Hello,

We hire out farm machinery and want a battery-powered, six-rotor crop-spraying drone for growers who have more acres than practice. The units will be dropped, hosed down and left full of chemical overnight, in dust, sun and up to 40 °C. We and our partner depots would take 300 a year. We want a mid-priced machine: cheap to keep flying matters more than cheap to buy.

It carries 30 L of spray liquid. Ready to fly but empty, battery included, it should weigh no more than 37 kg, as two people lift it. We need at least 6 L/min at 3 bar, a strip 7 m wide per pass, and no dripping on the turns. It should hold its height over the crop and notice a pole ahead.

It must use the packs we already charge: 235 x 138 x 290 mm high, 9.2 kg, 51.8 V, 28 Ah, on a short lead with a two-pole 250 A anti-spark plug. Packs are changed without tools. With a full tank it should hover for 7 minutes.

For the van it must pack into 1.4 m long, 1.2 m wide and 0.9 m high, standing on its own feet. It takes off from our trailer deck, so everything that turns must stay within a 3.2 m square. If one motor stops with a full tank, the rest must have the lift to bring it down.

It will stand on slopes of 15 degrees, and an aborted take-off may land it full at twice its weight. A damaged arm should be changed at the field edge in 20 minutes with hand keys.

We take it that you have the usual shop for this trade: machining, moulding, composites, printing, sheet work, welding and electronics assembly, with outside firms for castings, extrusions, forgings, rubber, coatings, motors and pumps.

Regards,
Fleet purchasing

---

**What six rotors have to lift**

The liquid is 30 kg and the pack 9.2 kg. My sum of parts, wires and hoses comes to 42.2 kg with the pack, so 72.2 kg at take-off. That is already over the 37 kg asked for, and I size everything for the heavier figure. Each rotor then carries 72.2 x 9.81 / 6 = 118 N in a hover. For gusts and climbs I allow 250 N.

If one motor stops, the one opposite has to go quiet too. Four remain, at 708 / 4 = 177 N each. With directions of rotation alternating round the ring, those four are two of each hand, so their torques still cancel.

**How big a propeller, and where**

I choose 913 mm propellers. The side rotors stand at 875 mm across and 525 mm fore and aft, and the end ones 985 mm out. The closest axes are 988 mm apart, which leaves 75 mm between tips.

The 3.2 m square would allow a regular ring of 1,017 mm propellers. Their 24% more disc area would save about a tenth of the hover power. But the end arms would grow by 107 mm, and they have to hang down for the van. The whole machine would have to rise by as much, to about 880 mm of the 900 allowed, on longer legs. I am short of mass, not of disc, so the smaller propeller wins.

With the arms' middle 580 mm above the floor, a hanging end arm clears the ground by 21 mm. The side arms swing back and forward along the body.

**Tank and pack between two rails**

Two 40 x 40 x 2 mm aluminium box rails stand 300 mm apart. The tank hangs between them by its shoulder, so the liquid's weight goes straight into the rails. Four screws through rubber pads only keep it there.

The pack could ride on top of the tank. Upright it would reach 736 + 290 = 1,026 mm, which is too high. Lying flat it fits, but its middle sits at 805 mm instead of 530 mm, and that is bad on a slope. I stand it behind the tank, 208 mm aft of the middle. Its 1.9 kg m opposes the liquid's 30 kg x 60 mm = 1.8 kg m. Flared guides catch the pack up to 7 mm off line. A strap and a pull-out plug are all that a change involves.

Nose and tail are each a box of two 3 mm plates with three short stubs between them. Both ends use the same two plate drawings.

**A fold that hirers must not half-close**

At 250 N, a rear arm puts 250 x 0.61 = 153 N m on its fold. A lever latch is quicker, but it holds at one point of the rim, while an arm is pushed up in flight and down on landing. I use a threaded sleeve, M54 x 2, which grips the tube fitting's flange all round and pulls it onto the root's two lugs in six and a half turns. An O-ring drags on its last turn against vibration. A sleeve left some turns short can shake loose, so each root needs a switch that blocks take-off until it is home. That need is still missed: the switch's place, its seal against hosing down and its wires to the flight controller have to be worked out. Each hinge has two short pins instead of one long one, and the cables pass through the 14 mm between them. Rubber washers between the lugs brake an unlocked arm.

The arms are bought carbon tubes, 40 x 37 mm. Where the longest leaves its socket it sees 250 x 528 mm / 1,683 mm³ = 78 MPa, which is modest for carbon. Aluminium would carry it too, but at more weight.

**Drive**

A frameless outrunner drives each propeller directly. At 110 rpm a volt it gives 0.087 N m an ampere, so the hover's 4 N m at 3,160 rpm takes 46 A in the phases. A stator 16 mm long is rated at 4 N m without end, so a full hover would use all of it and leave no reserve on a 40 °C day. I choose 20 mm, wound for the same speed a volt. Torque goes with length, which gives 4 x 20 / 16 = 5 N m. If that holds at 25 °C with the winding at 120 °C, a 40 °C day leaves 5 x √(80 / 95) = 4.6 N m. The longer stators and magnets add 0.7 kg to the aircraft, and fit under the same bell. The peak of 8.5 N m gives the 250 N at 4,600 rpm. The lower 6001 bearing takes the lift, about a tenth of its static rating.

Blades fold on 10 mm hardened pins held at both ends. A blade of some 0.09 kg centred 0.2 m out pulls 0.09 x 0.2 x 482² = 4.2 kN at peak speed. Half of that on the pin's tapped end is 2.1 kN / 58 mm² = 36 MPa of shear. I mould the blades in glass-filled nylon. Carbon-filled would be stiffer, but hirers will break blades, and they are replaced in pairs.

**Liquid**

A separate spray boom would need its own folds. I hang two nozzles under each rotor instead, where the downwash spreads the spray. Twelve tips at 0.6 L/min give 7.2 L/min at 3 bar. Each of two 5 L/min diaphragm pumps feeds six tips, 3.6 L/min. Every nozzle body has an anti-drip diaphragm. The arms' hoses are 8 mm in push-in fittings and sag past the folds.

**Current and signals**

The loaded hover draws 187 A, rising to 203 A as the pack sags. The pack feeds a power board in the tail, and a heavy pair inside one rail carries 103 A to its twin in the nose. Signals run in the other rail, and the compass sits on that one, 300 mm from the rail that holds the heavy pair. One radar looks ahead and one looks down. I put no fuse in the motor supply, because one that blew would drop the aircraft. A short in an arm could still start a fire, so each arm needs its own fuse: blown, that stops one motor. This need is missed too. The fuse must pass a rotor's peak, 8.5 N m x 482 = 4.1 kW or 79 A before losses, and still blow before the arm's leads burn. Its rating and its room on the power boards have to be worked out.

**Making 300 a year**

- The tank is rotationally moulded in HDPE: one hollow piece that resists the chemicals, from a cheap tool.
- The covers are vacuum-formed. They need draft and open undersides.
- Plates and brackets are laser-cut, so changes cost nothing in tooling.
- Arm and motor parts run at 1,800 a year or more. That suits turning and milling, with extrusions where a section repeats (sleeve, pod clamp).
- Blades, hangers and skid tees repay moulds.

Stators, magnets, speed controllers, pumps, nozzles, radars, the flight controller and its receivers are bought.

**Assembly and service**

Each arm is built on the bench with its pod and nozzles. Rails, cross members, cradle and legs go together, then the nose and tail boxes slide onto the rails. The arms plug in and are bolted, pumps and electronics follow, the tank drops in, the covers close, and the propellers go on.

To change an arm, take off the cover, pull two plugs and the hose, and undo four or six through bolts. At the nose the electronics tray partly covers the window over the power board, so that end takes longer.

**Check against the brief**

- 30 L: the tank is sized for it and leaves about 0.15 L behind. To be confirmed by filling the first moulding.
- 37 kg empty: missed, at about 42.2 kg. Metal arm joints and through-bolted boxes are part of the price of hard use. May your two people lift it with the pack out, at 42.2 - 9.2 = 33.0 kg?
- 6 L/min at 3 bar: 7.2 by the tips' rating. That each pump still gives its 3.6 L/min at 3 bar is to be tested.
- 7 m strip, no dripping, height holding and obstacle warning: to be tested.
- Your packs: the fit isn't shown. The guides leave 235.4 x 138.4 mm, 0.2 mm a side, and a moulded case can vary or swell by more. I have to measure your packs and thin the guides to suit. The loaded hover's 203 A is within the plug's 250 A.
- Changed without tools: met, with a cam buckle and a plug pulled by hand.
- 7 minutes: to be tested. 28 Ah x 60 / 203 A = 8.3 minutes to flat, which leaves little reserve for landing, and an aged pack will fall short. I set the flight controller to land it once the pack stays under 14 x 3.4 = 47.6 V for three seconds; an aged pack sags sooner and so lands sooner. The same test must show how much charge is left by then. May aged packs fly with less than a full tank?
- Packed size: met, about 1,220 x 1,000 x 775 mm with the blades in their holders.
- 3.2 m square: met, 2,883 x 2,663 mm.
- One motor stopped: the lift is there for a quick descent, 177 N of 250. It takes 4 x 177 / 118 = 6 N m a motor, a fifth more than the continuous rating and 30% more than the 4.6 N m of a 40 °C day. How long the windings bear that has to be worked out. Control in that state is to be tested.
- 15 degree slope: met. With the tank empty, the pack draws the centre of mass 1.9 kg m / 42.2 kg = 45 mm aft. Taken as high as the arms, it tips at atan(285 / 580) = 26 degrees.
- Landing at twice the weight: to be tested, above all the moulded tees and a landing on one skid. The leg tubes themselves see only 354 N x 192 mm / 614 mm³ = 111 MPa, without help from the crossbars. On one skid that doubles to 222 MPa, too near the 240 MPa at which 6061-T6 yields: I must work out what the crossbars take, or thicken the tubes.
- Arm change in 20 minutes: to be timed.
- Heat, dust and washing: to be tested. The covers are hoods, not sealed boxes, so I varnish the boards and pot the speed controllers.
- Sun, and chemical left in overnight: not shown. The tank's HDPE needs a UV stabiliser, and the PU hoses and acetal fittings must be matched to your growers' chemicals or changed.
- Drops: not shown. From what height, and onto what ground? Legs and arms have to be worked out for your answer.
- Mid price, and cheap to keep flying: not costed. The parts and a season's spares have to be priced before release.

The weak spots are the mass, motors whose reserve at 40 °C is so far only a sum, blades that have not yet been spun, and the battery plug as the only isolator. A thrown blade can kill, so a pair of each hand must first survive ten minutes in a cage at 5,500 rpm, on a bench motor. There the blades pull (5,500 / 4,600)² = 1.43 times as hard as at peak speed.

The model below has neither the sleeve switches nor the arm fuses yet; I won't release it without them, the automatic landing and the spin test.

design.py (build123d, millimetres) builds the pieces and their assembly, and ends with product, the parts list, where each made piece names the folder of its shop programs. Its other words: bodies: what moves as one, the first standing still; joins: how the copies of a body hold; joints: a tree, each at 0 in the pose drawn; stops: copies that meet at the end of a range; order: each copy with the way it comes from, and how far; show: about six seconds of the product at work; comes_out: pulls right out; carries: the load of its use; yearly: how many are made in a year; spec: the ratings, loads, sizes and flows of such a product; drives: what moves each axis; tools: tool points with their payload; balances: it walks, flies, swims or balances; harnesses: wires and cables with their ends, holds and runs, cut to length. Part 1 of 4:

FILE: design.py
import functools
import math

from build123d import *


# ---------------------------------------------------------------- sizes
ARM_Z = 580  # the arms' and rails' middle over the floor; a hanging end arm clears the ground by 21
ROTOR_X, ROTOR_Y, END_ROTOR_Y = 875, 525, 985
SWEEP = 10  # of the side arms
REACH = {"front": 550, "rear": 610, "end": 478}  # hinge pin to rotor
FOLD = 102  # to the hinge's stop; outside a stowed rear arm, a front arm comes to rest at about 90
TAIL_HANG = 96
CLEAR = {3: 3.4, 4: 4.3, 5: 5.3, 6: 6.4}  # screw: clearance drill
PITCH = {3: 0.5, 4: 0.7, 5: 0.8, 6: 1}
WASHER = {4: (9, 0.8), 5: (10, 1)}  # ISO 7089
RIVET_D, RIVET_HOLE, RIVET_SINK = 4, 4.1, 8

# Covers. The plan is the right half at the rim; a roof row is y, crown z, crease x and z, valley x and z, edge z.
COVER_WALL, COVER_RIM, COVER_DRAFT, COVER_EDGE_R, ROOF_HALF = 2, 555, 3, 7, 250
COVER_END, COVER_SIDE = 455, 176
COVER_PLAN = [(102, COVER_END, 30), (134, 448, 20), (235, 360, 19)]
FRONT_COVER_PLAN = [*COVER_PLAN, (COVER_SIDE, 288, 40), (COVER_SIDE, 180, 16)]
FRONT_ROOF = [(470, 628, 84, 625, 126, 619, 593), (395, 651, 101, 644, 143, 630, 605), (320, 669, 118, 658, 160, 639, 612), (245, 681, 132, 666, 176, 644, 614), (170, 687, 138, 668, 182, 645, 614)]
FRONT_COVER_TRIM = [(64, 254, 10), (79, 262, 14), (127, 262, 14), (166, 226, 0), (ROOF_HALF, 226, 0), (ROOF_HALF, 150, 0)]  # follows the tank's front
REAR_COVER_FRONT = 288
REAR_COVER_PLAN = [*COVER_PLAN, (COVER_SIDE, REAR_COVER_FRONT, 18)]
REAR_ROOF = [(470, 638, 95, 630, 150, 618, 598), (403, 669, 100, 656, 165, 632, 610), (336, 690, 100, 676, 165, 639, 616), (270, 700, 95, 688, 162, 643, 618)]
RECESS_W, RECESS_DEPTH = 124, 3.5
NOTCHES, NOTCH_TOP, NOTCH_DEPTH, NOTCH_R = [(0, 52), (182, 50), (-182, 50)], 609, 82, 7.2  # for the stubs: x, width
REAR_NOTCH_Y, REAR_NOTCH_TOP = 296, 608

# Tank
TANK_WALL, TANK_R = 3, 10
TANK_TOP, TANK_BOTTOM, TANK_SEAT, TANK_CHIN = 736, 265, 600, 645
TANK_HALF, TANK_CROWN_HALF, TANK_WAIST_HALF, TANK_FOOT_HALF = 170, 100, 124, 106
TANK_FRONT, TANK_REAR, TANK_WAIST_FRONT, TANK_WAIST_REAR, TANK_FOOT_FRONT, TANK_FOOT_REAR = -258, 132, -200, 92, -192, 72
TANK_NOSE_HALF, TANK_NOSE_CUT, TANK_CORNER, TANK_DENT_HALF, TANK_DENT = 125, 42, 26, 76, 8
TANK_BAND, TANK_LEDGE = 545, 480  # the upright band between the rails ends here; the front pillars begin here
TANK_STEP_Y, TANK_STEP, TANK_RECESS_Y, TANK_RECESS_HALF = -82, 8, -200, 92  # the top falls toward the nose
CHANNEL_HALF, CHANNEL_BACK = 52, -150
TANK_PANEL, TANK_PANEL_Z = (70, 95, 3), 405  # raised on each side: half length, half height, rise
BOSS_HOLE, BOSS_FLANGE, BOSS_L, BOSS_THREAD, PILLAR_BOSS, PILLAR_STEP = 16, (28, 2), 13, 12, (75, 524), 18
TANK_PAD = (20, 4.5)  # rubber between boss and rail, takes up the moulding's 1%
NECK_TILT, NECK_Y, NECK_D, NECK_H, NECK_BORE = 42, -24, 94, 40, 70
NECK_PITCH, NECK_TURNS, NECK_RIDGE, NECK_THREAD_Z = 8, 1.5, 1.8, -20
CAP_D, CAP_BORE, CAP_H, CAP_TOP, CAP_SEAL, CAP_SEAT = 108, NECK_D + 1, 30, 3, 2, 1.6
STRAINER_RIM, CAP_SEAL_BORE = 75, 76  # the seal lies on the neck's flat end, from 76 to 86

# Propeller, 36 inch. A blade row is distance from the pivot, leading edge, trailing edge, pitch angle, thickness, rise.
PIVOT_R, BLADE_FOLD, BLADE_SWING, BLADE_ROOT_T, BLADE_ROOT_D = 37.5, 93, 142, 12, 36  # both blades swing as far as the first meets a hub screw
BLADE_ROWS = [(8, 14, -14, 0, 6.2, 0), (24, 16, -16, 2, 6.2, 0), (45, 19, -21, 11, 6.2, 0), (72, 26, -29, 18, 6.2, 0), (105, 29, -31, 18, 6.2, 0), (150, 27, -28, 15, 6, -1),
              (215, 24, -24, 12.5, 6, -3), (290, 20, -20, 9.5, 4.8, -6), (360, 15, -16, 8, 3.2, -9), (401, 10, -13, 7, 2, -11), (419, 5, -10, 6.5, 1.6, -12)]
BLADE_CAMBER, BLADE_EDGE, BLADE_SHANK, BLADE_BOSS_D, BLADE_RIM_T = 0.035, 1, 24, 28, 7
BLADE_OUTER = 150  # from here out the section carries its mass toward the leading edge, against flutter
BLADE_FULLNESS = {"shank": [(0.07, 0.8), (0.33, 1), (0.75, 0.95)], "inner": [(0.08, 0.62), (0.3, 1), (0.65, 0.66)], "outer": [(0.08, 0.8), (0.3, 1), (0.65, 0.35)]}  # shares of chord and thickness
BLADE_PIN_D, BLADE_PIN_HEAD, BUSH_D, BUSH_FLANGE = 10, (13, 1.5), 14, (30, 2)  # a moulded-in brass bush runs on a hardened pin; its flange halves the root's wall

# Hangers, in the plane of their Y: stem length, then each nozzle's place across; all from the top of the flange.
HANGERS = {"long": (187, -205, 85), "short": (88, -85, 85)}
HANGER_T, HANGER_WALL, HANGER_STEM_W, HANGER_BRANCH_W, HANGER_DROP = 20, 2, 26, 24, 30
HANGER_HEAD_W, HANGER_HEAD_T, HANGER_HEAD_H, HANGER_SCREW = 52, 44, 4, 17
PEG_D, PEG_L, PEG_X, PEG_END = 2, 2.5, 4, 20
NOZZLE_STEM_D, NOZZLE_BOSS_UP, NOZZLE_BOSS_DOWN = 12, 12, 24
NOZZLE_PORT, NOZZLE_PORT_TILT, NOZZLE_TOP, NOZZLE_KNOB_Z, NOZZLE_CAP_Z = 20, 35, -35, -55, -78
SPLITTER_D, SPLITTER_HALF, SPLITTER_Z, END_SPLITTER_X = 15, 20, -116, -112

# Frame, of 40 x 40 x 2 aluminium box. Places on a stub count inward from its outer end.
BOX, BOX_WALL, BOX_R, RAIL_X = 40, 2, 2, 150
BOLT_Y, ROOT_BOLTS = 13, (12, 50)
STUB_L = {"front": 197, "rear": 137, "end": 62}
PLATE_BOLTS = {"front": (90, 110, 185), "rear": (30, 50, 125), "end": (12, 30, 50)}
SHEET, PLATE_START, PLATE_INSET, PLATE_WINDOW = 2, 292, 9, (176, 104, 352)  # a key reaches the power board through the window
PLATE_T, TONGUE_R = 3, 8
SIDE_TONGUE_ROOT, SIDE_TONGUE_R = 60, 4  # where a side stub's tongue leaves the plate, and its inside corners
RAIL_BOLT_Y, RAIL_PORT_Y, RAIL_PORT_D = (304, 358), 330, 25
DECK, KEEL = ARM_Z + BOX / 2, ARM_Z - BOX / 2
MEMBER_T, MEMBER_SCREW_Z, FRONT_MEMBER_Y = 8, 12, -208
TANK_BOLT_Y, TANK_BOLT_Z = (-125, 45), 568
CRUSH_D, RIVET_NUT, RIVET_FLANGE, CLINCH_HOLE = {4: 6, 6: 10}, (6, 10), 1, 5.4  # sleeves through the box, by screw; body and length
RAIL_CLIP_Y, RAIL_CLIP_Z, RAIL_HOSE_X, RAIL_HOSE_Z = (-170, 100, 272), 567, 177, (549, 539)
RAIL_SEAT = RAIL_X + BOX / 2 + RIVET_FLANGE
COVER_SCREW_X, COVER_SCREW_ALONG, COVER_SCREW_Z = 90, 42, 576
TAB_W, TAB_FOOT, TAB_H, TAB_HOLE = 14, 26, 24, 18  # cover brackets
STATUS_LAMP_X, STATUS_LAMP_Z, STATUS_LAMP_HOLE = 40, 572, 10
ANTENNA_AT, ANTENNA_L, STUB_RIVET_AT = 68, 105, 103

# Battery bay
BATTERY, BATTERY_Y, BATTERY_Z, BATTERY_PLAY = (235, 138, 290), 208, 385, 1.5
PAD, PAD_Y = (200, 20, 2), 53
CRADLE_Z = BATTERY_Z - PAD[2]
POST, POST_WALL, POST_L, POST_HOLES, POST_HOLE_X = 25, 4, 240, (10, 28), 15
BAY_X, BAY_Y = (BATTERY[k] / 2 + BATTERY_PLAY + POST_WALL for k in (0, 1))
MEMBER_Y = (FRONT_MEMBER_Y, BATTERY_Y - BAY_Y - MEMBER_T / 2, BATTERY_Y + BAY_Y + MEMBER_T / 2)
GUIDE_LINER, GUIDE_DOWN, GUIDE_UP, GUIDE_FLARE, GUIDE_WALL = 1.3, 7, 12, 30, 2  # on each post: catches the pack 7 aside, and leaves it 0.2 of play
WEBBING, BUCKLE, BUCKLE_Y, MEMBER_SLOT, BATTERY_EDGE = (25, 1.2), (32, 36, 10), 250, (54, 22), 4
SOCKET, SOCKET_MOUTH, SOCKET_Y, SOCKET_SCREW, SOCKET_STAND, PLUG_H, LEAD_X = (28, 52, 40), (20, 44, 21), 195, 32, 22, 36, -112  # QS12; its outline is estimated

# Landing gear
LEG_D, LEG_WALL, LEG_Y, LEG_SPLAY, LEG_BEND_R, LEG_STRAIGHT = 25, 1.5, 250, 21.5, 50, 38
PLUG_FLANGE, PLUG_L, PLUG_BOLT, PLUG_BORE = 10, 32, 12, 14
PLUG_D = LEG_D - 2 * LEG_WALL - 0.4
SKID_L, SKID_CAP_D, SKID_CAP_L, RUBBER_GRIP = 660, 31, 30, 0.975
TEE_WALL, TEE_HALF, TEE_UP, TEE_SCREW, TEE_GAP = 2.5, 36, 56, 40, 0.3
BAR_D, BAR_WALL, BAR_Z, BAR_FLAT, BAR_END, BAR_SCREW, RADAR_BAR_X = 18, 1.2, 262, 40, 14, 20, 182
RADAR, RADAR_X, RADAR_PLATE, RADAR_BOLT, RADAR_SCREW, TERRAIN_Y = (64, 64, 22), -122, (96, 46), 40, (20, 16), 150
LEG_TOP, SKID_Z = KEEL - PLUG_FLANGE, SKID_CAP_D / 2
LEG_KNEE = LEG_TOP - LEG_STRAIGHT - LEG_BEND_R * math.tan(math.radians(LEG_SPLAY / 2))
BAR_Y = LEG_Y - LEG_D / 2 - BAR_WALL

# Fold joint: x runs outward along the arm from the hinge pin, which stands along z
PIN_Y, PIN_D, PIN_HEAD, LUG_R, LUG_BACK = 7, 8, (11, 1.2), 10, -16
FORK_OUT, FORK_IN, KNUCKLE_OUT, KNUCKLE_IN = 19, 13.5, 12.25, 7
PIN_PLAY = 0.15
FOLD_WASHER = (19, 1.5)  # rubber, squeezed between the lugs: about 5 N m keep a folded arm in place and brake a falling one
ROOT_FACE, STUB_END, SPIGOT, SPIGOT_L, ROOT_BORE = -24, -38, 35.6, 60, 20
LOCK_D, LOCK_PITCH, LOCK_THREAD_L, FLANGE_D, FLANGE_END = 54, 2, 15, 51.4, 14  # M54 x 2
SHOULDER, SOCKET_D, TUBE_START, SOCKET_END, SOCKET_RIVET_X, PASSAGE_W = LUG_R + 0.05, 46, 22, 82, (52, 74), 30
ROOT_MOUTH, CABLE_BUSH_BORE, CABLE_BUSH_L = 24, 10, 10  # a bush grips the arm's cable on each side of the hinge
ROOT_BUSH_X, TUBE_BUSH_X = STUB_END - SPIGOT_L + 2 * CABLE_BUSH_L, TUBE_START + CABLE_BUSH_L / 2
SLEEVE_D, SLEEVE_START, SLEEVE_LIP, SLEEVE_TRAVEL, FLUTES, FLUTE_R, FLUTE_DEPTH = 62, -37, 4, 64, 14, 8, 1.6
DRAG_CORD, DRAG_GROOVE_D, DRAG_GROOVE = 1.5, 43.5, (15, 17)  # O-ring 42 x 1.5, greased, squeezed 10% by the lip on its last turn
LOCK_TURN = 360 * (ROOT_FACE - SLEEVE_START) / LOCK_PITCH
TUBE_D, TUBE_BORE, TUBE_END, KEEPER = 40, 37, 46, 5
CLIP_OUTER_X, CLIP_FROM_PIN, HOSE_D, HOSE_DROP = -160, 153, 8, 31

# Pod: x outward, z up, from where the rotor's axis meets the tube's.
CLAMP_D, CLAMP_HALF, CLAMP_TOP, CLAMP_DECK, CLAMP_EAR, CLAMP_FOOT, CLAMP_FOOT_T, CLAMP_BOTTOM, CLAMP_SLIT = 47, 52, 25, 3, 9, 21, 6, -39, 3
CLAMP_BOLT_X, CLAMP_BOLT_Z, CLAMP_RIVET_X, LEAD_HOLE_X, LEAD_HOLE_D = (-38, -8, 22), -26.5, (-8, 38), 26, 22
CLAMP_WEB, LENS_SCREWS, LEAD_BUSH_BORE = 18.5, [(15, 19.5), (-15, 19.5)], 19.6
CASE_X0, CASE_W, CASE_H, CASE_ROOF, CASE_SIDE = -84, 64, 18, 4, 9
CASE_SCREWS, MOTOR_SCREWS = ([(x, s * (CASE_W - CASE_SIDE) / 2) for x in row for s in (1, -1)] for row in ((-68, 40), (-10, 10)))  # in the rim, outside the potting
CAP_WINDOW_X, ESC_Z = -68, 33
PHASE_X, PHASE_POST_X, PHASE_Z, PHASE_PITCH, PHASE_D = -41, -74, 47.5, 7, 5  # the leads lie on the housing, and are soldered to open posts under the hump
HUMP, HUMP_WALL, HUMP_NOTCH, HUMP_RIBS = (29, 54, 26), 2, (22, 8), (4, 4)
MOTOR_Z, MOTOR_D, STATOR_D, STATOR_H, STATOR_Z, SLOTS, POLES = CLAMP_TOP + CASE_H, 104, 96, 20, 60, 36, 42  # the magnets end 1 below the bell's skirt
FOOT_D, FOOT_H, SHIELD_T, POST_D, POST_H, VENT_R, VENT_W = 68, 9, 2.5, 36, 38, 41, 11
BEARING, BEARING_Z, SHAFT_END, SHAFT_HEAD, SHIM_T = (12, 28, 8), (50, 73), 45, (16, 2), 0.5  # 6001-2RS C3
WAVE_WASHER, WAVE_ROOM = (23, 27.6, 0.3), 1.4  # under the upper outer ring, which slides: 40 N of preload
YOKE_BORE, YOKE_Z, BELL_UNDER, BELL_SEAT, BELL_TOP, BELL_HUB, BELL_SKIRT = 100.8, 55.5, 85, 87.5, 90, (44, 82.5), 96
BELL_SLOTS, BELL_SLOT_R, BELL_SLOT_W = 12, 46, 3.4
HUB_W, HUB_T, HUB_PAD, HUB_SCREW_R, WASHER_T, STRAP_T, STRAP_RIB = 36, 3.5, 6, 15.5, 0.5, 2.5, 14
BLADE_PLAY, FRICTION_RING, RING_GROOVE = 0.2, (20, 2.5), (3, 1.8)  # an O-ring in the hub, squeezed 20%, presses washers and blade to the strap
BLADE_Z = BELL_TOP + HUB_PAD + BLADE_PLAY + WASHER_T + BLADE_ROOT_T / 2
STRAP_SEAT, BLADE_PIN_SEAT, BLADE_PIN_THREAD = 2, (14, 1.7), 10
STRAP_Z = BLADE_Z + BLADE_ROOT_T / 2 + WASHER_T
BLADE_PIN_TOP = STRAP_Z + STRAP_SEAT - BELL_TOP  # the pin stands in the strap, which takes half of the blade's pull
LENS_L, LENS_SPIGOT, LENS_WALL, LENS_STEP, LAMP_BOARD_D, BOARD_T = 21, 5, 2, (30, 11), 35, 1.6
HOLDER_T, HOLDER_HALF, HOLDER_TOP, HOLDER_BOTTOM, HOLDER_SLOT, HOLDER_SLOT_Z, HOLDER_MOUTH = 20, 66, 124, -78, (108, 25), 98, 33
HOLDER_SLIT, HOLDER_PULL, HOLDER_HOSE_Z = 3, 220, -39  # it comes off sideways

# Pumps and electronics under the nose
WEB_Y, WEB_HALF, WEB_BOTTOM, BRACKET_BOLT, BRACKET_BACK = -322, 138, 464, (95, 303), -292
PUMP_X, PUMP_STAND, PUMP_PORT_Z, PUMP_PORT, PUMP_SCREW, PUMP_SCREW_Z = 98, 30, 530, 38, (30, 18), 494
METER_Y, METER_HALF, METER_SCREW, MANIFOLD_X, MANIFOLD_PORT = -286, 40, 14, 20, 24
OUTLET_X, LEVEL_X, OUTLET_Z, OUTLET_D, OUTLET_HOLE, OUTLET_STAND = 16, -16, 290, 16, 16.5, 22
BULKHEAD_OUT, BULKHEAD_NUT, GASKET, GASKET_SEAT = 14, 5, (24, 2), 1.6  # M16 x 1.5 stems, put in through a neck
PICKUP_IN, PICKUP_GAP = 18, 3  # its mouth is turned down to the floor: 0.15 L stays, and the level switch trips at 1.1 L
CAMERA_Y, CAMERA_Z, CAMERA_SCREW = -436, 510, 34
METER_TOP, CAMERA_TOP = KEEL - PLATE_T - SHEET - PUMP_PORT_Z, KEEL - PLATE_T - CAMERA_Z
POWER_BOARD, POWER_BOARD_Y, POWER_BOARD_T, POWER_BOARD_SCREW, STANDOFF = (150, 64), 329, 2.4, (69, 26), 10
POWER_BOARD_Z = KEEL - PLATE_T + STANDOFF
OUTLETS_X, THROTTLES_X, LAMP_SOCKET_X, SIGNAL_SOCKET_Y, HUB_SOCKETS_X = (-36, 0, 36), (-54, -18, 54), 18, -15, (11, 0, -11)
VOLTS, PHASE_AMPS, ARM_AMPS, LINK_AMPS, BATTERY_AMPS = 51.8, 46, 33, 103, 203  # a loaded hover, on a pack that has sagged to 3.4 V a cell
TERMINAL, TERMINAL_X, TERMINAL_Y, LUG_T = (13, 13, 10), 57, (16, -6), 2.5  # M6, minus and plus: a pair at each end of the power board
TERMINAL_PINS, TERMINAL_PITCH, TERMINAL_DRILL, TERMINAL_GAP = 5, 2.54, 1.6, 1.2
FEED_HOLE_D, FEED_X = 16, -120.5
FEED_HOLES = [(FEED_X, POWER_BOARD_Y + y) for y in TERMINAL_Y]  # one in line with each lug, a cable's bend beyond its barrel
TRAY, TRAY_Y, TRAY_SCREW, TRAY_Z = (256, 80), -308, [(x, y) for x in (121, -121) for y in (-300, -340)], DECK + STANDOFF
HUB_BOARD, HUB_BOARD_X, HUB_BOARD_SCREW = (52, 68), 88, (21, 29)
CONTROLLER, RECEIVER, RECEIVER_X, GNSS_AT, GNSS_D = (50, 72, 20), (42, 56, 15), -92, (52, -417), 46
COMPASS, COMPASS_Y = (22, 22, 9), -279  # on the signal rail, 300 from the link and 210 from the nearest terminal
LUGGAGE, LUGGAGE_Y, LUGGAGE_LIFT, LUGGAGE_ASIDE = (264, 204, 102), 112, 120, 1050


# ---------------------------------------------------------------- helpers
BASE = (Align.CENTER, Align.CENTER, Align.MIN)
HUNG = (Align.CENTER, Align.CENTER, Align.MAX)
CUT = Mode.SUBTRACT


def sin(a):
    return math.sin(math.radians(a))


def cos(a):
    return math.cos(math.radians(a))


def tan(a):
    return math.tan(math.radians(a))


def four(x, y):
    return [(x, y), (-x, y), (-x, -y), (x, -y)]


def ring_of(radius, count, start=0):
    return [(radius * cos(start + 360 * k / count), radius * sin(start + 360 * k / count)) for k in range(count)]


def both_sides(half):
    """A whole outline from its right half."""
    return [*half, *[(-x, *rest) for x, *rest in reversed(half) if x]]


def outline(points, radius=0):
    """A face through (x, y) or (x, y, corner radius)."""
    corners = []
    for a, b, c in zip([points[-1], *points], points, [*points[1:], points[0]]):
        p, r = Vector(b[:2]), b[2] if len(b) > 2 else radius
        u, v = (Vector(a[:2]) - p).normalized(), (Vector(c[:2]) - p).normalized()
        half = u.get_angle(v) / 2
        corners.append([p + u * (r / tan(half)), p + (u + v).normalized() * (r / sin(half) - r), p + v * (r / tan(half))] if r else [p])
    edges = []
    for corner, following in zip(corners, [*corners[1:], corners[0]]):
        edges += [Edge.make_three_point_arc(*corner)] if len(corner) == 3 else []
        edges.append(Edge.make_line(corner[-1], following[0]))
    face = Face(Wire(edges))
    return face if face.normal_at().Z > 0 else -face


def inset(points, by):
    """The same corners moved inward, their radii with them."""
    way = math.copysign(1, sum(a[0] * b[1] - a[1] * b[0] for a, b in zip(points, [*points[1:], points[0]])))
    moved = []
    for a, b, c in zip([points[-1], *points], points, [*points[1:], points[0]]):
        u, v = (Vector(b[:2]) - Vector(a[:2])).normalized(), (Vector(c[:2]) - Vector(b[:2])).normalized()
        p = Vector(b[:2]) + Vector(-u.Y - v.Y, u.X + v.X) * (way * by / (1 + u.dot(v)))
        moved.append((p.X, p.Y, *[r and r - by * way * math.copysign(1, u.cross(v).Z) for r in b[2:]]))
    return moved


def turned(profile, axis=Axis.Z):
    """A solid of revolution through (radius, place along the axis)."""
    across = Vector(0, 1, 0) if axis == Axis.X else Vector(1, 0, 0)
    return Solid.revolve(Face(Wire.make_polygon([across * r + axis.direction * h for r, h in profile])), 360, axis)


def rod(d, start, way, length):
    return Solid.make_cylinder(d / 2, length, Plane(start, z_dir=way))


def hole(at, along, d, depth, tap=False, sink=0):
    """One line of a piece's hole table; a tapped hole is drawn at its thread's diameter."""
    return dict(at=tuple(at), along=tuple(along), d=d, depth=depth, tap=tap, sink=sink)


def drilled(holes, overrun=0):
    sinks = [Plane(h["at"], z_dir=h["along"]) * turned([(0, -1), (h["sink"] / 2 + 1, -1), (0, h["sink"] / 2)]) for h in holes if h["sink"]]
    return [rod(h["d"], Vector(h["at"]) - Vector(h["along"]) * overrun, h["along"], h["depth"] + 2 * overrun) for h in holes] + sinks


def rivet_holes(stations, outside, sink=0):
    """From both sides of an arm, through one wall."""
    return [hole((x, s * outside / 2, 0), (0, -s, 0), RIVET_HOLE, 6, sink=sink) for s in (1, -1) for x in stations]


# ---------------------------------------------------------------- covers
def stub_line(x):
    """Distance of a side arm's axis from the middle of the aircraft, at this x."""
    return ROTOR_Y - (ROTOR_X - x) * tan(SWEEP)


def roof_section(rows, k, wall):
    y, crown, crease_x, crease_z, valley_x, valley_z, edge_z = rows[k]
    before, after = rows[max(k - 1, 0)], rows[min(k + 1, len(rows) - 1)]
    lean = math.hypot(1, (after[3] - before[3]) / (after[0] - before[0]))
    half = [(ROOF_HALF, COVER_RIM - 40, 0), (ROOF_HALF, edge_z, 0), (valley_x, valley_z, 70), (crease_x, crease_z, 45), (0, crown, 500)]
    edges = outline(inset(both_sides(half), wall * lean)).edges()
    top = Wire([e for e in edges if e.bounding_box().min.Y > COVER_RIM])
    points = [Vector(p.X, y, p.Y) for p in sorted((top @ (n / 36) for n in range(37)), key=lambda p: p.X)]
    feet = [points[-1], *[Vector(p.X, y, COVER_RIM - 40) for p in (points[-1], points[0])], points[0]]
    return Face(Wire([Edge.make_spline(points, parameters=list(range(37))), *Wire.make_polygon(feet, close=False).edges()]))


def cover_form(plan, rows, wall, low):
    """The solid under a cover's outside (wall 0) or inside, down to z = low. Its end points toward +y."""
    high = rows[-1][1] + 5
    with BuildPart() as form:
        loft([Pos(0, 0, z) * outline(inset(both_sides(plan), wall + (z - COVER_RIM) * tan(COVER_DRAFT))) for z in (low, high)], ruled=True)
        loft([roof_section(rows, k, wall) for k in range(len(rows))], mode=Mode.INTERSECT)
        fillet([e for e in form.edges() if e.bounding_box().min.Z > COVER_RIM + 10], COVER_EDGE_R - wall)
        skirt = Plane((0, COVER_END, COVER_RIM), x_dir=(-1, 0, 0), z_dir=(0, cos(COVER_DRAFT), sin(COVER_DRAFT)))
        recess = both_sides([(RECESS_W / 2, -40, 0), (RECESS_W / 2, high - COVER_RIM, 0)])  # open at the top
        flank = wall * tan(20)  # the flanks lie at 40 degrees
        loft([skirt.offset(-wall - deep) * outline(inset(recess, deep / tan(40) - flank)) for deep in (-0.5, RECESS_DEPTH)], ruled=True, mode=CUT)
    return form.part


def notch(x, width):
    return Pos(x, 0) * outline(both_sides([(width / 2, COVER_RIM - 10, 0), (width / 2, NOTCH_TOP, NOTCH_R)]))


def cover_screw_planes():
    """Where the four screws bear on a cover's skirt, facing outward."""
    back = (COVER_SCREW_Z - COVER_RIM) * tan(COVER_DRAFT)
    tip, waist = Vector(COVER_PLAN[-1][:2]), Vector(FRONT_COVER_PLAN[3][:2])
    along = (waist - tip).normalized()
    spots = [(Vector(COVER_SCREW_X, COVER_END), Vector(0, 1)), (tip + along * COVER_SCREW_ALONG, Vector(-along.Y, along.X))]
    return [Plane((s * (p.X - n.X * back), p.Y - n.Y * back, COVER_SCREW_Z), x_dir=(-n.Y, s * n.X, 0), z_dir=(s * n.X * cos(COVER_DRAFT), n.Y * cos(COVER_DRAFT), sin(COVER_DRAFT))) for p, n in spots for s in (1, -1)]


def status_lamp_plane():
    y = COVER_END - RECESS_DEPTH - (STATUS_LAMP_Z - COVER_RIM) * tan(COVER_DRAFT)
    return Plane((STATUS_LAMP_X, y, STATUS_LAMP_Z), x_dir=(-1, 0, 0), z_dir=(0, cos(COVER_DRAFT), sin(COVER_DRAFT)))


def cover_holes(rear):
    spots = [(p, 4.5) for p in cover_screw_planes()] + [(status_lamp_plane(), STATUS_LAMP_HOLE)] * rear
    return [hole(p.origin + p.z_dir, -p.z_dir, d, COVER_WALL + 4) for p, d in spots]


def make_front_cover():
    with BuildPart() as cover:
        add(cover_form(FRONT_COVER_PLAN, FRONT_ROOF, 0, COVER_RIM))
        add(cover_form(FRONT_COVER_PLAN, FRONT_ROOF, COVER_WALL, COVER_RIM - 10), mode=CUT)
        extrude(outline(both_sides(FRONT_COVER_TRIM)), TANK_TOP, mode=CUT)
        extrude([Plane.XZ.offset(-COVER_END - 1) * notch(*spot) for spot in NOTCHES], NOTCH_DEPTH, mode=CUT)
        add(drilled(cover_holes(False)), mode=CUT)
    return cover.part


def make_rear_cover():
    with BuildPart() as cover:
        add(cover_form(REAR_COVER_PLAN, REAR_ROOF, 0, COVER_RIM))
        add(cover_form(REAR_COVER_PLAN, REAR_ROOF, COVER_WALL, COVER_RIM - 10), mode=CUT)
        extrude([Plane.XZ.offset(-COVER_END - 1) * notch(*spot) for spot in NOTCHES], NOTCH_DEPTH, mode=CUT)
        with Locations((0, REAR_NOTCH_Y, REAR_NOTCH_TOP)):  # over the rails
            Box(2 * ROOF_HALF, 20, 60, align=(Align.CENTER, Align.MAX, Align.MAX), mode=CUT)
        add(drilled(cover_holes(True)), mode=CUT)
    return cover.part


# ---------------------------------------------------------------- tank
def neck_plane(side):
    """The middle of a sloping shoulder, facing along its fill neck."""
    run = (TANK_HALF - TANK_CROWN_HALF) / 2
    return Plane((side * (TANK_CROWN_HALF + run), NECK_Y, TANK_TOP - run * tan(NECK_TILT)), x_dir=(0, 1, 0), z_dir=(side * sin(NECK_TILT), 0, cos(NECK_TILT)))


def neck_thread(turns, play=0):
    """The moulded ridge, from the neck's end face."""
    r, crest = NECK_D / 2, 0.5 + play
    with BuildPart() as ridge:
        with BuildLine():
            Helix(NECK_PITCH, NECK_PITCH * turns, r)
        with BuildSketch(Plane.XZ):
            add(outline([(r - 0.6, -crest - 1.3), (r + NECK_RIDGE + play, -crest), (r + NECK_RIDGE + play, crest), (r - 0.6, crest + 1.3)]))
        sweep(is_frenet=True)
    return Pos(0, 0, NECK_THREAD_Z + NECK_PITCH * (NECK_TURNS - turns)) * Rot(0, 0, 90 + 360 * (NECK_TURNS - turns)) * ridge.part


def three_views(front, side, plan, by):
    """The faceted block that has these three outlines, each moved inward."""
    with BuildPart() as block:
        extrude(Plane.XZ * outline(inset(front, by)), 1000, both=True)
        extrude(Plane.YZ * outline(inset(side, by)), 1000, both=True, mode=Mode.INTERSECT)
        extrude(outline(inset(plan, by)), 1000, mode=Mode.INTERSECT)
    return block.part


def creases(part):
    """The edges at which two faces meet at an angle."""
    normals = {}
    for face in part.faces():
        for edge in face.edges():
            normals.setdefault(edge, []).append(face.normal_at(edge @ 0.5))
    return [edge for edge, (first, *others) in normals.items() if any(first.get_angle(other) > 1 for other in others)]


def tank_shoulders(wall):
    """What stands above the rails."""
    terrace, eave, c = TANK_TOP - TANK_STEP, TANK_TOP - (TANK_HALF - TANK_CROWN_HALF) * tan(NECK_TILT), TANK_CORNER
    front = both_sides([(TANK_HALF, TANK_SEAT), (TANK_HALF, eave), (TANK_CROWN_HALF, TANK_TOP)])
    side = [(TANK_WAIST_FRONT - 12, TANK_SEAT), (TANK_FRONT, TANK_CHIN), (TANK_FRONT, terrace), (TANK_STEP_Y - TANK_STEP, terrace), (TANK_STEP_Y, TANK_TOP),
            (TANK_REAR, TANK_TOP), (TANK_REAR, TANK_SEAT + 20), (TANK_REAR - 20, TANK_SEAT)]
    plan = both_sides([(TANK_DENT_HALF - 16, TANK_FRONT + TANK_DENT), (TANK_DENT_HALF, TANK_FRONT), (TANK_NOSE_HALF, TANK_FRONT), (TANK_HALF, TANK_FRONT + TANK_NOSE_CUT),
                       (TANK_HALF, TANK_REAR - c), (TANK_HALF - c, TANK_REAR)])
    recess = both_sides([(TANK_RECESS_HALF, TANK_FRONT - 50), (TANK_RECESS_HALF, TANK_RECESS_Y)])
    floor, flank = terrace - TANK_STEP - wall, wall * tan(45 / 2) - TANK_STEP
    with BuildPart() as block:
        add(three_views(front, side, plan, wall))
        loft([Pos(0, 0, floor + up) * outline(inset(recess, -flank - up)) for up in (0, 2 * TANK_STEP)], ruled=True, mode=CUT)
        fillet([e for e in block.edges() if e.is_interior], TANK_R + wall)
        fillet(creases(block.part), TANK_R - wall)
    return block.part


def tank_belly(wall):
    """What hangs between the rails, with the hose's channel down its front."""
    c = TANK_CORNER
    front = both_sides([(TANK_FOOT_HALF, TANK_BOTTOM), (TANK_WAIST_HALF, TANK_BAND), (TANK_WAIST_HALF, TANK_CHIN)])
    side = [(TANK_FOOT_FRONT, TANK_BOTTOM), (TANK_WAIST_FRONT, TANK_LEDGE), (TANK_WAIST_FRONT + PILLAR_STEP, TANK_LEDGE + 22), (TANK_WAIST_FRONT + PILLAR_STEP, TANK_CHIN), (TANK_WAIST_REAR, TANK_CHIN), (TANK_FOOT_REAR, TANK_BOTTOM)]
    plan = both_sides([(TANK_WAIST_HALF - 2 * c, TANK_WAIST_FRONT - 10), (TANK_WAIST_HALF + 10, TANK_WAIST_FRONT + 2 * c), (TANK_WAIST_HALF + 10, TANK_WAIST_REAR + 10)])
    channel = both_sides([(CHANNEL_HALF + 16, TANK_WAIST_FRONT - 40), (CHANNEL_HALF - 16, CHANNEL_BACK)])
    with BuildPart() as block:
        add(three_views(front, side, plan, wall))
        extrude(outline(inset(channel, -wall)), TANK_CHIN, mode=CUT)
        fillet([e for e in block.edges() if e.is_interior], TANK_R + wall)
        fillet(creases(block.part), TANK_R - wall)
        lean, (*panel, rise) = (TANK_WAIST_HALF - TANK_FOOT_HALF) / (TANK_BAND - TANK_BOTTOM), TANK_PANEL
        for s in (1, -1):  # the panels' flanks lie at 30 degrees
            flank = Plane((s * (TANK_FOOT_HALF + lean * (TANK_PANEL_Z - TANK_BOTTOM)), NECK_Y, TANK_PANEL_Z), x_dir=(0, 1, 0), z_dir=(s, 0, -lean))
            loft([flank.offset(out - wall) * outline(inset([(*p, 24) for p in four(*panel)], out / tan(30) + wall * tan(15))) for out in (-0.5, rise)], ruled=True)
    return block.part


@functools.cache
def tank_form(wall):
    """The solid within the tank's outside (wall 0) or inside."""
    with BuildPart() as form:
        add([tank_shoulders(wall), tank_belly(wall)])
        seat = [e for e in form.edges().filter_by(Plane.XY) if abs(e.center().Z - TANK_SEAT - wall) < 0.01 and e.is_interior]
        fillet(seat, 1 + wall)
        for side in (1, -1):
            r, top, neck = NECK_D / 2 - wall, NECK_H - wall, neck_plane(side)
            section = [(0, -20), *([(r + 1.6, -20), (r + 1.6, -wall - 0.2), (r, 1.4 - wall)] if wall else [(r, -20)]), (r, top, 4 - wall), (0, top)]
            revolve(neck * (Plane.XZ * outline(section)), Axis(neck.origin, neck.z_dir))
            if not wall:
                add(neck.offset(NECK_H) * neck_thread(NECK_TURNS))
    return form.part


def tank_boss_holes():
    """Four for the rails' screws, then a spare one in each front pillar."""
    sides = [hole((s * TANK_WAIST_HALF, y, TANK_BOLT_Z), (-s, 0, 0), BOSS_HOLE, TANK_WALL + 4) for s in (1, -1) for y in TANK_BOLT_Y]
    return sides + [hole((x, TANK_WAIST_FRONT + PILLAR_STEP, z), (0, 1, 0), BOSS_HOLE, TANK_WALL + 4) for x, z in both_sides([PILLAR_BOSS])]


def tank_holes():
    return tank_boss_holes() + [hole((x, CHANNEL_BACK, OUTLET_Z), (0, 1, 0), OUTLET_HOLE, TANK_WALL + 8) for x in (OUTLET_X, LEVEL_X)]


def make_tank():
    with BuildPart() as tank:
        add(tank_form(0))
        add(tank_form(TANK_WALL), mode=CUT)
        with BuildSketch(*[neck_plane(side).offset(NECK_H + 1) for side in (1, -1)]):
            Circle(NECK_BORE / 2)
        extrude(amount=-10, mode=CUT)
        add(drilled(tank_holes()), mode=CUT)
    return tank.part


# ---------------------------------------------------------------- blades
def blade_plane(row):
    x, _, _, pitch, _, rise = row
    return Plane((x, 0, rise), x_dir=(0, cos(pitch), sin(pitch)), z_dir=(1, 0, 0))


def camber_line(row, t):
    """From the leading edge (t = 0) to the trailing edge (1)."""
    x, lead, trail, *_ = row
    return Vector(lead + (trail - lead) * t, 4 * BLADE_CAMBER * (lead - trail) * min(1, x / 72) * t * (1 - t))


def blade_section(row):
    """A cambered aerofoil with a narrow land at each edge; the shank is fuller."""
    x, thick = row[0], row[4]
    stations = [(0, 0), *BLADE_FULLNESS["shank" if x <= BLADE_SHANK else "inner" if x < BLADE_OUTER else "outer"], (1, 0)]
    faces = [[camber_line(row, t) + Vector(0, s * (BLADE_EDGE + (thick - BLADE_EDGE) * full) / 2) for t, full in stations] for s in (1, -1)]
    top, under = [Edge.make_spline(points, parameters=[0, 0.16, 0.4, 0.7, 1]) for points in faces]
    return blade_plane(row) * Face(Wire([top, Edge.make_line(faces[0][-1], faces[1][-1]), under, Edge.make_line(faces[1][0], faces[0][0])]))


@functools.cache
def blade_form():
    with BuildPart() as blade:
        loft([blade_section(row) for row in BLADE_ROWS])
        r, boss, h, rim = BLADE_ROOT_D / 2, BLADE_BOSS_D / 2, BLADE_ROOT_T / 2, BLADE_RIM_T / 2
        half = [(r, 0.7, 0), (r - 0.15, rim, 0), (boss + 1, rim + 0.2, 3), (boss, h, 0), (0, h, 0)]
        revolve(Plane.XZ * outline([*[(x, -z, blend) for x, z, blend in half[::-1]], *half]), Axis.Z)
    return blade.part


def bush_profile():
    r, h, rim, side = BUSH_D / 2, BLADE_ROOT_T / 2, BUSH_FLANGE[0] / 2, BUSH_FLANGE[1] / 2
    return [(r, h), (r, side), (rim, side), (rim, -side), (r, -side), (r, -h)]


def make_blade_bush():
    with BuildPart() as bush:
        add(turned([(BLADE_PIN_D / 2, BLADE_ROOT_T / 2), *bush_profile(), (BLADE_PIN_D / 2, -BLADE_ROOT_T / 2)]))
    return bush.part


def make_anticlockwise_blade():
    with BuildPart() as blade:
        add(blade_form())
        add(turned([(0, BLADE_ROOT_T / 2), *bush_profile(), (0, -BLADE_ROOT_T / 2)]), mode=CUT)
    return blade.part


def make_clockwise_blade():
    with BuildPart() as blade:
        add(make_anticlockwise_blade())
        mirror(about=Plane.XZ, mode=Mode.REPLACE)
    return blade.part


# ---------------------------------------------------------------- hangers
def hanger_outline(kind, hand):
    stem, *ends = HANGERS[kind]
    sides = []
    for x in sorted(hand * x for x in ends):
        s, boss, level = math.copysign(1, x), HANGER_T / 2, -stem - HANGER_DROP
        sides.append([(s * (HANGER_STEM_W / 2 + 3), 20, 8), (s * HANGER_STEM_W / 2, -stem + HANGER_BRANCH_W / 2, 14), (x - s * boss, level + NOZZLE_BOSS_UP, 6), (x + s * (boss + 3), level + NOZZLE_BOSS_UP, 7),
                      (x + s * (boss + 3), level - NOZZLE_BOSS_DOWN, 7), (x - s * (boss + 3), level - NOZZLE_BOSS_DOWN, 7), (x - s * (boss + 3), level + NOZZLE_BOSS_UP - HANGER_BRANCH_W + 1, 2)])
    return [*sides[0], (0, -stem - HANGER_BRANCH_W / 2, 30), *sides[1][::-1]]


def hanger_form(kind, hand, wall):
    """Half of a hanger as a solid (wall 0), or the room in it; the seam is z = 0."""
    shape, high = hanger_outline(kind, hand), HANGER_T / 2 - wall
    with BuildPart() as form:
        loft([Pos(0, 0, z) * outline(inset(shape, wall + z * tan(2))) for z in (0, high)], ruled=True)
        fillet(form.edges().group_by(Axis.Z)[-1], 6 - wall)
        extrude(Plane.YZ * outline([(-1 - 1.5 * wall, 0), (-1.3 - 1.5 * wall, 12), (40, 12), (40, 0)]), 40, both=True, mode=CUT)
    return form.part


def hanger_holes():
    return [hole((s * HANGER_SCREW, 0.5, HANGER_SCREW), (0, -1, 0), CLEAR[3], HANGER_HEAD_H + 2) for s in (1, -1)]


def hanger_solid(kind, hand):
    with BuildPart() as solid:
        add(hanger_form(kind, hand, 0))
        with BuildSketch():
            Rectangle(HANGER_HEAD_W, HANGER_HEAD_H, align=(Align.CENTER, Align.MAX))
        extrude(amount=HANGER_HEAD_T / 2, taper=0.6)
    return solid.part


def nozzle_seats(kind, hand):
    stem, *ends = HANGERS[kind]
    return [rod(NOZZLE_STEM_D + 0.1, (hand * x, -stem - HANGER_DROP + NOZZLE_BOSS_UP + 5, 0), (0, -1, 0), 50) for x in ends]


def hanger_pegs(kind):
    """In the stem, a peg beside a socket at each end: they locate the halves for welding."""
    r, floor = PEG_D / 2, HANGER_T / 2 - HANGER_WALL + 0.5
    peg = turned([(0, -PEG_L), (r - 0.15, -PEG_L), (r, 0), (r + 0.2, floor), (0, floor)])
    socket = turned([(0, floor - 0.7), (r - 0.05, floor - 0.7), (r + 0.1, 0.1), (r + 1.2, 0.1), (r + 1.35, floor), (0, floor)])
    return [Pos(x, y) * post for y in (-PEG_END, PEG_END - HANGERS[kind][0]) for x, post in ((PEG_X, peg), (-PEG_X, socket))]


def hanger_half(kind, hand):
    with BuildPart() as half:
        add(hanger_solid(kind, hand))
        add(hanger_form(kind, hand, HANGER_WALL), mode=CUT)
        add(hanger_pegs(kind))
        add(nozzle_seats(kind, hand) + drilled(hanger_holes()), mode=CUT)
    return half.part


def make_long_hanger_left():
    return hanger_half("long", 1)


def make_long_hanger_right():
    return hanger_half("long", -1)


def make_short_hanger_half():
    return hanger_half("short", 1)


# ---------------------------------------------------------------- frame
def box_section():
    with BuildSketch() as section:
        RectangleRounded(BOX, BOX, BOX_R)
        Rectangle(BOX - 2 * BOX_WALL, BOX - 2 * BOX_WALL, mode=CUT)
    return section.sketch


RAIL_HALF = round(stub_line(RAIL_X) - BOX / 2 / cos(SWEEP) - 0.4, 1)


def sleeved_holes(at, along, d=4):
    """The crush sleeve passes the near wall and stands on the far one."""
    return [hole(at, along, CLEAR[d], BOX), hole(at, along, CRUSH_D[d] + 0.1, BOX_WALL)]


def rail_holes(side):
    h = BOX / 2
    sleeved = [((x, y, h), (0, 0, -1)) for station in (*RAIL_BOLT_Y, LEG_Y - BOLT_Y, LEG_Y + BOLT_Y) for x, y in four(BOLT_Y, station)]
    sleeved += [((side * h, y, z), (-side, 0, 0)) for y in MEMBER_Y for z in (MEMBER_SCREW_Z, -MEMBER_SCREW_Z)]
    sleeved += [((side * h, y, TANK_BOLT_Z - ARM_Z), (-side, 0, 0), 6) for y in TANK_BOLT_Y]  # the tank's M5 screws float 0.7
    holes = [step for spot in sleeved for step in sleeved_holes(*spot)]
    holes += [hole((-side * h, s * RAIL_PORT_Y, 0), (side, 0, 0), RAIL_PORT_D, BOX_WALL) for s in (1, -1)]
    return holes + [hole((side * h, y, z), (-side, 0, 0), RIVET_NUT[0], BOX_WALL) for y, z in rail_nuts(side)]


def rail_nuts(side):
    """Rivet nuts in the outer wall, for the hose clips and the battery socket."""
    return [(y, RAIL_CLIP_Z - ARM_Z) for y in RAIL_CLIP_Y] + [(SOCKET_Y + y, z) for y, z in four(SOCKET_SCREW, MEMBER_SCREW_Z) if side < 0]


def rail(side):
    with BuildPart() as part:
        extrude(Plane.XZ * box_section(), RAIL_HALF + BOX, both=True)
        for s in (1, -1):  # mitred against the stubs
            split(bisect_by=Plane((0, s * RAIL_HALF, 0), z_dir=(side * sin(SWEEP), -s * cos(SWEEP), 0)))
        add(drilled(rail_holes(side)), mode=CUT)
    return part.part


def make_power_rail():
    return rail(1)


def make_signal_rail():
    return rail(-1)


def stub_bolts(kind, sleeved):
    """Those through the hollow box, or those through the root fitting."""
    return [(-x, y) for x in sorted({*ROOT_BOLTS, *PLATE_BOLTS[kind]}) if (x > SPIGOT_L) == sleeved for y in (BOLT_Y, -BOLT_Y)]


def stub_rivet_holes():
    return [hole((-STUB_RIVET_AT, s * BOX / 2, 0), (0, -s, 0), RIVET_HOLE, BOX_WALL) for s in (1, -1)]


def stub_holes(kind):
    holes = [hole((x, y, BOX / 2), (0, 0, -1), CLEAR[4], BOX) for x, y in stub_bolts(kind, False)]
    holes += [step for x, y in stub_bolts(kind, True) for step in sleeved_holes((x, y, BOX / 2), (0, 0, -1))]
    return holes + [hole((-ANTENNA_AT, 0, -BOX / 2), (0, 0, 1), RIVET_NUT[0], BOX_WALL), *stub_rivet_holes()] * (kind == "front")


def stub(kind):
    with BuildPart() as part:
        extrude(Plane.YZ * box_section(), -STUB_L[kind])
        add(drilled(stub_holes(kind)), mode=CUT)
    return part.part


def make_front_stub():
    return stub("front")


def make_rear_stub():
    return stub("rear")


def make_end_stub():
    return stub("end")


def member_holes():
    return [hole((s * (RAIL_X - BOX / 2), y, MEMBER_T / 2), (-s, 0, 0), 4, 12, tap=True) for s in (1, -1) for y in (MEMBER_SCREW_Z, -MEMBER_SCREW_Z)]


def member_post_holes():
    return [hole((s * (BAY_X - POST_HOLE_X), BOX / 2 - z, MEMBER_T), (0, 0, -1), CLEAR[4], MEMBER_T) for s in (1, -1) for z in POST_HOLES]


def member_flat():
    with BuildSketch() as flat:
        Rectangle(2 * RAIL_X - BOX, BOX)
        with GridLocations(64, 0, 3, 1):
            SlotOverall(*MEMBER_SLOT, mode=CUT)
    return flat.sketch


def make_cross_member():
    with BuildPart() as part:
        extrude(member_flat(), MEMBER_T)
        add(drilled(member_holes() + member_post_holes()), mode=CUT)
    return part.part


def tail_stub_ends():
    """The outer ends of the three stubs at the tail, x pointing outward; the nose has its bolts in the same places."""
    sides = [Pos(s * ROTOR_X, ROTOR_Y) * Rot(0, 0, 90 - s * (90 - SWEEP)) * Pos(STUB_END - REACH["rear"], 0) for s in (1, -1)]
    return [("rear", sides[0]), ("rear", sides[1]), ("end", Pos(0, END_ROTOR_Y - REACH["end"] + STUB_END) * Rot(0, 0, 90))]


def rail_bolts():
    return [(s * RAIL_X + x, y) for s in (1, -1) for x in (BOLT_Y, -BOLT_Y) for y in RAIL_BOLT_Y]


def plate_bolts():
    return [tuple((end * Pos(-x, y)).position)[:2] for kind, end in tail_stub_ends() for x in PLATE_BOLTS[kind] for y in (BOLT_Y, -BOLT_Y)] + rail_bolts()


def cover_bracket_places():
    """Each bracket's heel on the lower plate, x pointing inward."""
    places = []
    for plane in cover_screw_planes():
        inside = plane.origin - plane.z_dir * COVER_WALL
        places.append(Plane(inside - plane.y_dir * ((inside.Z - KEEL) / cos(COVER_DRAFT)), x_dir=(-plane.z_dir.X, -plane.z_dir.Y, 0), z_dir=(0, 0, 1)).location)
    return places


def plate_flat(upper):
    with BuildSketch() as flat:
        add(outline(inset(both_sides([*COVER_PLAN, (COVER_SIDE - 2, PLATE_START - PLATE_INSET, 12)]), PLATE_INSET)))
        for kind, end in tail_stub_ends():
            with Locations(end * Pos(10 - PLATE_BOLTS[kind][0], 0)):
                RectangleRounded(80, BOX, 3, align=(Align.MAX, Align.CENTER))
        fillet([flat.vertices().sort_by_distance((s * BOX / 2, COVER_END - PLATE_INSET))[0] for s in (1, -1)], TONGUE_R)
        roots = [end * Pos(-SIDE_TONGUE_ROOT, s * BOX / 2) for kind, end in tail_stub_ends() if kind == "rear" for s in (1, -1)]
        fillet([flat.vertices().sort_by_distance(root.position)[0] for root in roots], SIDE_TONGUE_R)
        with Locations(*plate_bolts()):
            Circle(CLEAR[4] / 2, mode=CUT)
        if upper:
            with Locations((0, PLATE_WINDOW[2])):
                RectangleRounded(*PLATE_WINDOW[:2], 32, mode=CUT)
            with Locations(*[(x, -y) for x, y in TRAY_SCREW]):
                Circle(4.2 / 2, mode=CUT)
        else:
            with Locations(*[tuple((p * Pos(TAB_HOLE, 0)).position)[:2] for p in cover_bracket_places()], *both_sides([(CAMERA_SCREW, -CAMERA_Y)])):
                Circle(4.5 / 2, mode=CUT)
            with Locations(*both_sides([BRACKET_BOLT])):
                Circle(CLINCH_HOLE / 2, mode=CUT)
            with Locations(*[(x, POWER_BOARD_Y + y) for x, y in four(*POWER_BOARD_SCREW)]):
                Circle(4.2 / 2, mode=CUT)
            with Locations(*FEED_HOLES):
                Circle(FEED_HOLE_D / 2, mode=CUT)
    return flat.sketch


def make_upper_plate():
    with BuildPart() as part:
        extrude(plate_flat(True), PLATE_T)
    return part.part


def make_lower_plate():
    with BuildPart() as part:
        extrude(plate_flat(False), PLATE_T)
    return part.part


def cover_bracket_holes():
    up = (COVER_SCREW_Z - COVER_WALL * sin(COVER_DRAFT) - KEEL) / cos(COVER_DRAFT)
    return [hole((TAB_HOLE, 0, 0), (0, 0, 1), CLINCH_HOLE, SHEET), hole((up * sin(COVER_DRAFT), 0, up * cos(COVER_DRAFT)), (cos(COVER_DRAFT), 0, -sin(COVER_DRAFT)), CLINCH_HOLE, SHEET)]

def make_cover_bracket():
    a, top = COVER_DRAFT, Vector(sin(COVER_DRAFT), cos(COVER_DRAFT)) * TAB_H
    section = [(0, 0, 2 * SHEET), (TAB_FOOT, 0), (TAB_FOOT, SHEET), (SHEET / tan(45 - a / 2), SHEET, SHEET), (top.X + SHEET * cos(a), top.Y - SHEET * sin(a)), (top.X, top.Y)]
    with BuildPart() as part:
        extrude(Plane.XZ * outline(section), TAB_W / 2, both=True)
        add(drilled(cover_bracket_holes()), mode=CUT)
    return part.part


def post_holes():
    return [hole((POST_HOLE_X, 0, s * (POST_L / 2 - z)), (0, 1, 0), 4, POST_WALL, tap=True) for s in (1, -1) for z in POST_HOLES]


def make_cradle_post():
    with BuildPart() as part:
        extrude(outline([(0, 0), (POST, 0), (POST, POST_WALL), (POST_WALL, POST_WALL), (POST_WALL, POST), (0, POST)]), POST_L / 2, both=True)
        add(drilled(post_holes()), mode=CUT)
    return part.part


def guide_section(z, inner, outer):
    """An angle between two distances outward from the post's inner faces."""
    end = POST - POST_WALL + z * tan(1)
    return Pos(0, 0, z) * outline([(-outer, -outer), (end, -outer), (end, -inner), (-inner, -inner), (-inner, end), (-outer, end)])


GUIDE_MOUTH = GUIDE_UP * tan(GUIDE_FLARE) - GUIDE_LINER


def make_battery_guide():
    """From the inside corner of a post's top."""
    knee = (POST_WALL + GUIDE_LINER - GUIDE_WALL) / tan(GUIDE_FLARE)
    with BuildPart() as part:
        loft([guide_section(-GUIDE_DOWN, 0.1 - GUIDE_LINER, -0.1), guide_section(0, -GUIDE_LINER, 0)], ruled=True)
        loft([guide_section(0, -GUIDE_LINER, GUIDE_WALL), guide_section(knee, POST_WALL - GUIDE_WALL, POST_WALL), guide_section(GUIDE_UP, GUIDE_MOUTH, GUIDE_MOUTH + GUIDE_WALL)], ruled=True)
    return part.part


CRADLE_X, CRADLE_Y, CRADLE_H = BAY_X - POST_WALL - 1, BAY_Y - POST_WALL, CRADLE_Z - (DECK - POST_L)


def cradle_windows():
    return [Pos(x, 0) * outline(four(30, 40), 12) for x in (-42, 42)]


def make_cradle_tray():
    section = both_sides([(CRADLE_Y, 0, 2 * SHEET), (CRADLE_Y, -CRADLE_H, 0), (CRADLE_Y - SHEET, -CRADLE_H, 0), (CRADLE_Y - SHEET, -SHEET, SHEET)])
    with BuildPart() as part:
        extrude(Plane.YZ * outline(section), CRADLE_X, both=True)
        extrude(cradle_windows(), -SHEET, mode=CUT)
        with BuildSketch(Plane.XZ):
            with Locations(*both_sides([(BAY_X - POST_HOLE_X, POST_HOLES[0] - CRADLE_H)])):
                Circle(4.5 / 2)
        extrude(amount=BAY_Y, both=True, mode=CUT)
    return part.part


def pump_bracket_shelf():
    """The bracket's level part, seen from above, from the web's front face backward."""
    back, tongue = BRACKET_BACK - WEB_Y, METER_Y - WEB_Y
    with BuildSketch() as shelf:
        add(outline(both_sides([(WEB_HALF, 2 * SHEET, 0), (WEB_HALF, 8, 0), (WEB_HALF - 12, 8, 2), (WEB_HALF - 12, back, 4), (24, back, 4), (24, tongue + 12, 6)])))
        with Locations(*both_sides([(BRACKET_BOLT[0], -BRACKET_BOLT[1] - WEB_Y)])):
            Circle(4.5 / 2, mode=CUT)
        with Locations(*both_sides([(METER_SCREW, tongue)])):
            Circle(CLEAR[3] / 2, mode=CUT)
    return shelf.sketch


def pump_bracket_web():
    """Its upright part, seen from the front, from the top face downward."""
    top = KEEL - PLATE_T
    with BuildSketch() as web:
        add(outline(both_sides([(WEB_HALF, -2 * SHEET, 0), (WEB_HALF, WEB_BOTTOM - top, 6), (54, WEB_BOTTOM - top, 6), (36, -14, 8)])))
        with Locations(*[(s * PUMP_X + x, PUMP_SCREW_Z - top + z) for s in (1, -1) for x, z in four(*PUMP_SCREW)]):
            Circle(4.5 / 2, mode=CUT)
    return web.sketch


def make_pump_bracket():
    with BuildPart() as part:
        with BuildSketch(Plane.YZ):
            with Locations((2 * SHEET, -2 * SHEET)):
                Circle(2 * SHEET)
                Circle(SHEET, mode=CUT)
                Rectangle(2 * SHEET, 2 * SHEET, align=(Align.MAX, Align.MIN), mode=Mode.INTERSECT)
        extrude(amount=WEB_HALF, both=True)
        extrude(pump_bracket_shelf(), -SHEET)
        extrude(Plane.XZ * pump_bracket_web(), -SHEET)
    return part.part


def tray_flat():
    with BuildSketch() as flat:
        RectangleRounded(*TRAY, 6)
        with Locations(*[(x, y - TRAY_Y) for x, y in TRAY_SCREW]):
            Circle(CLEAR[3] / 2, mode=CUT)
        with Locations(*[(HUB_BOARD_X + x, y) for x, y in four(*HUB_BOARD_SCREW)]):
            Circle(4.2 / 2, mode=CUT)
    return flat.sketch


def make_electronics_tray():
    with BuildPart() as part:
        extrude(tray_flat(), SHEET)
    return part.part


def bare_board(size, screws, thickness):
    with BuildPart() as board:
        with BuildSketch():
            RectangleRounded(*size, 3)
            with Locations(*four(*screws)):
                Circle(3.2 / 2, mode=CUT)
        extrude(amount=thickness)
    return board.part


def terminal_pins():
    """The middle one first."""
    row = [TERMINAL_PITCH * (k - TERMINAL_PINS // 2) for k in range(TERMINAL_PINS)]
    return sorted([(x, y) for x in row for y in row], key=lambda p: math.hypot(*p))


def make_power_board():
    with BuildPart() as board:
        add(bare_board(POWER_BOARD, POWER_BOARD_SCREW, POWER_BOARD_T))
        with Locations(*[(s * TERMINAL_X, y) for s in (1, -1) for y in TERMINAL_Y]):
            with Locations(*terminal_pins()):
                Cylinder(TERMINAL_DRILL / 2, POWER_BOARD_T, align=BASE, mode=CUT)
    return board.part


def make_hub_board():
    return bare_board(HUB_BOARD, HUB_BOARD_SCREW, BOARD_T)


def make_lamp_board():
    with BuildPart() as board:
        Cylinder(LAMP_BOARD_D / 2, BOARD_T, align=BASE)
    return board.part


# ---------------------------------------------------------------- landing gear
def leg_x(z):
    return RAIL_X + (LEG_KNEE - z) * tan(LEG_SPLAY)


LEG_SHANK = round((LEG_KNEE - SKID_Z) / cos(LEG_SPLAY) - LEG_BEND_R * tan(LEG_SPLAY / 2) - LEG_D / 2 - 0.5)


def leg_plug_holes():
    return [hole((0, -LEG_D / 2, -PLUG_BOLT), (0, 1, 0), CLEAR[5], LEG_D)]


def make_leg_plug():
    with BuildPart() as part:
        with BuildSketch():
            RectangleRounded(BOX, BOX, 5)
        extrude(amount=PLUG_FLANGE)
        Cylinder(PLUG_D / 2, PLUG_L, align=HUNG)
        chamfer(part.edges().sort_by(Axis.Z)[0], 0.8)
        Cylinder(PLUG_BORE / 2, 3 * PLUG_L, mode=CUT)
        with Locations(*four(BOLT_Y, BOLT_Y)):
            Cylinder(4 / 2, PLUG_FLANGE, align=BASE, mode=CUT)
        add(drilled(leg_plug_holes()), mode=CUT)
    return part.part
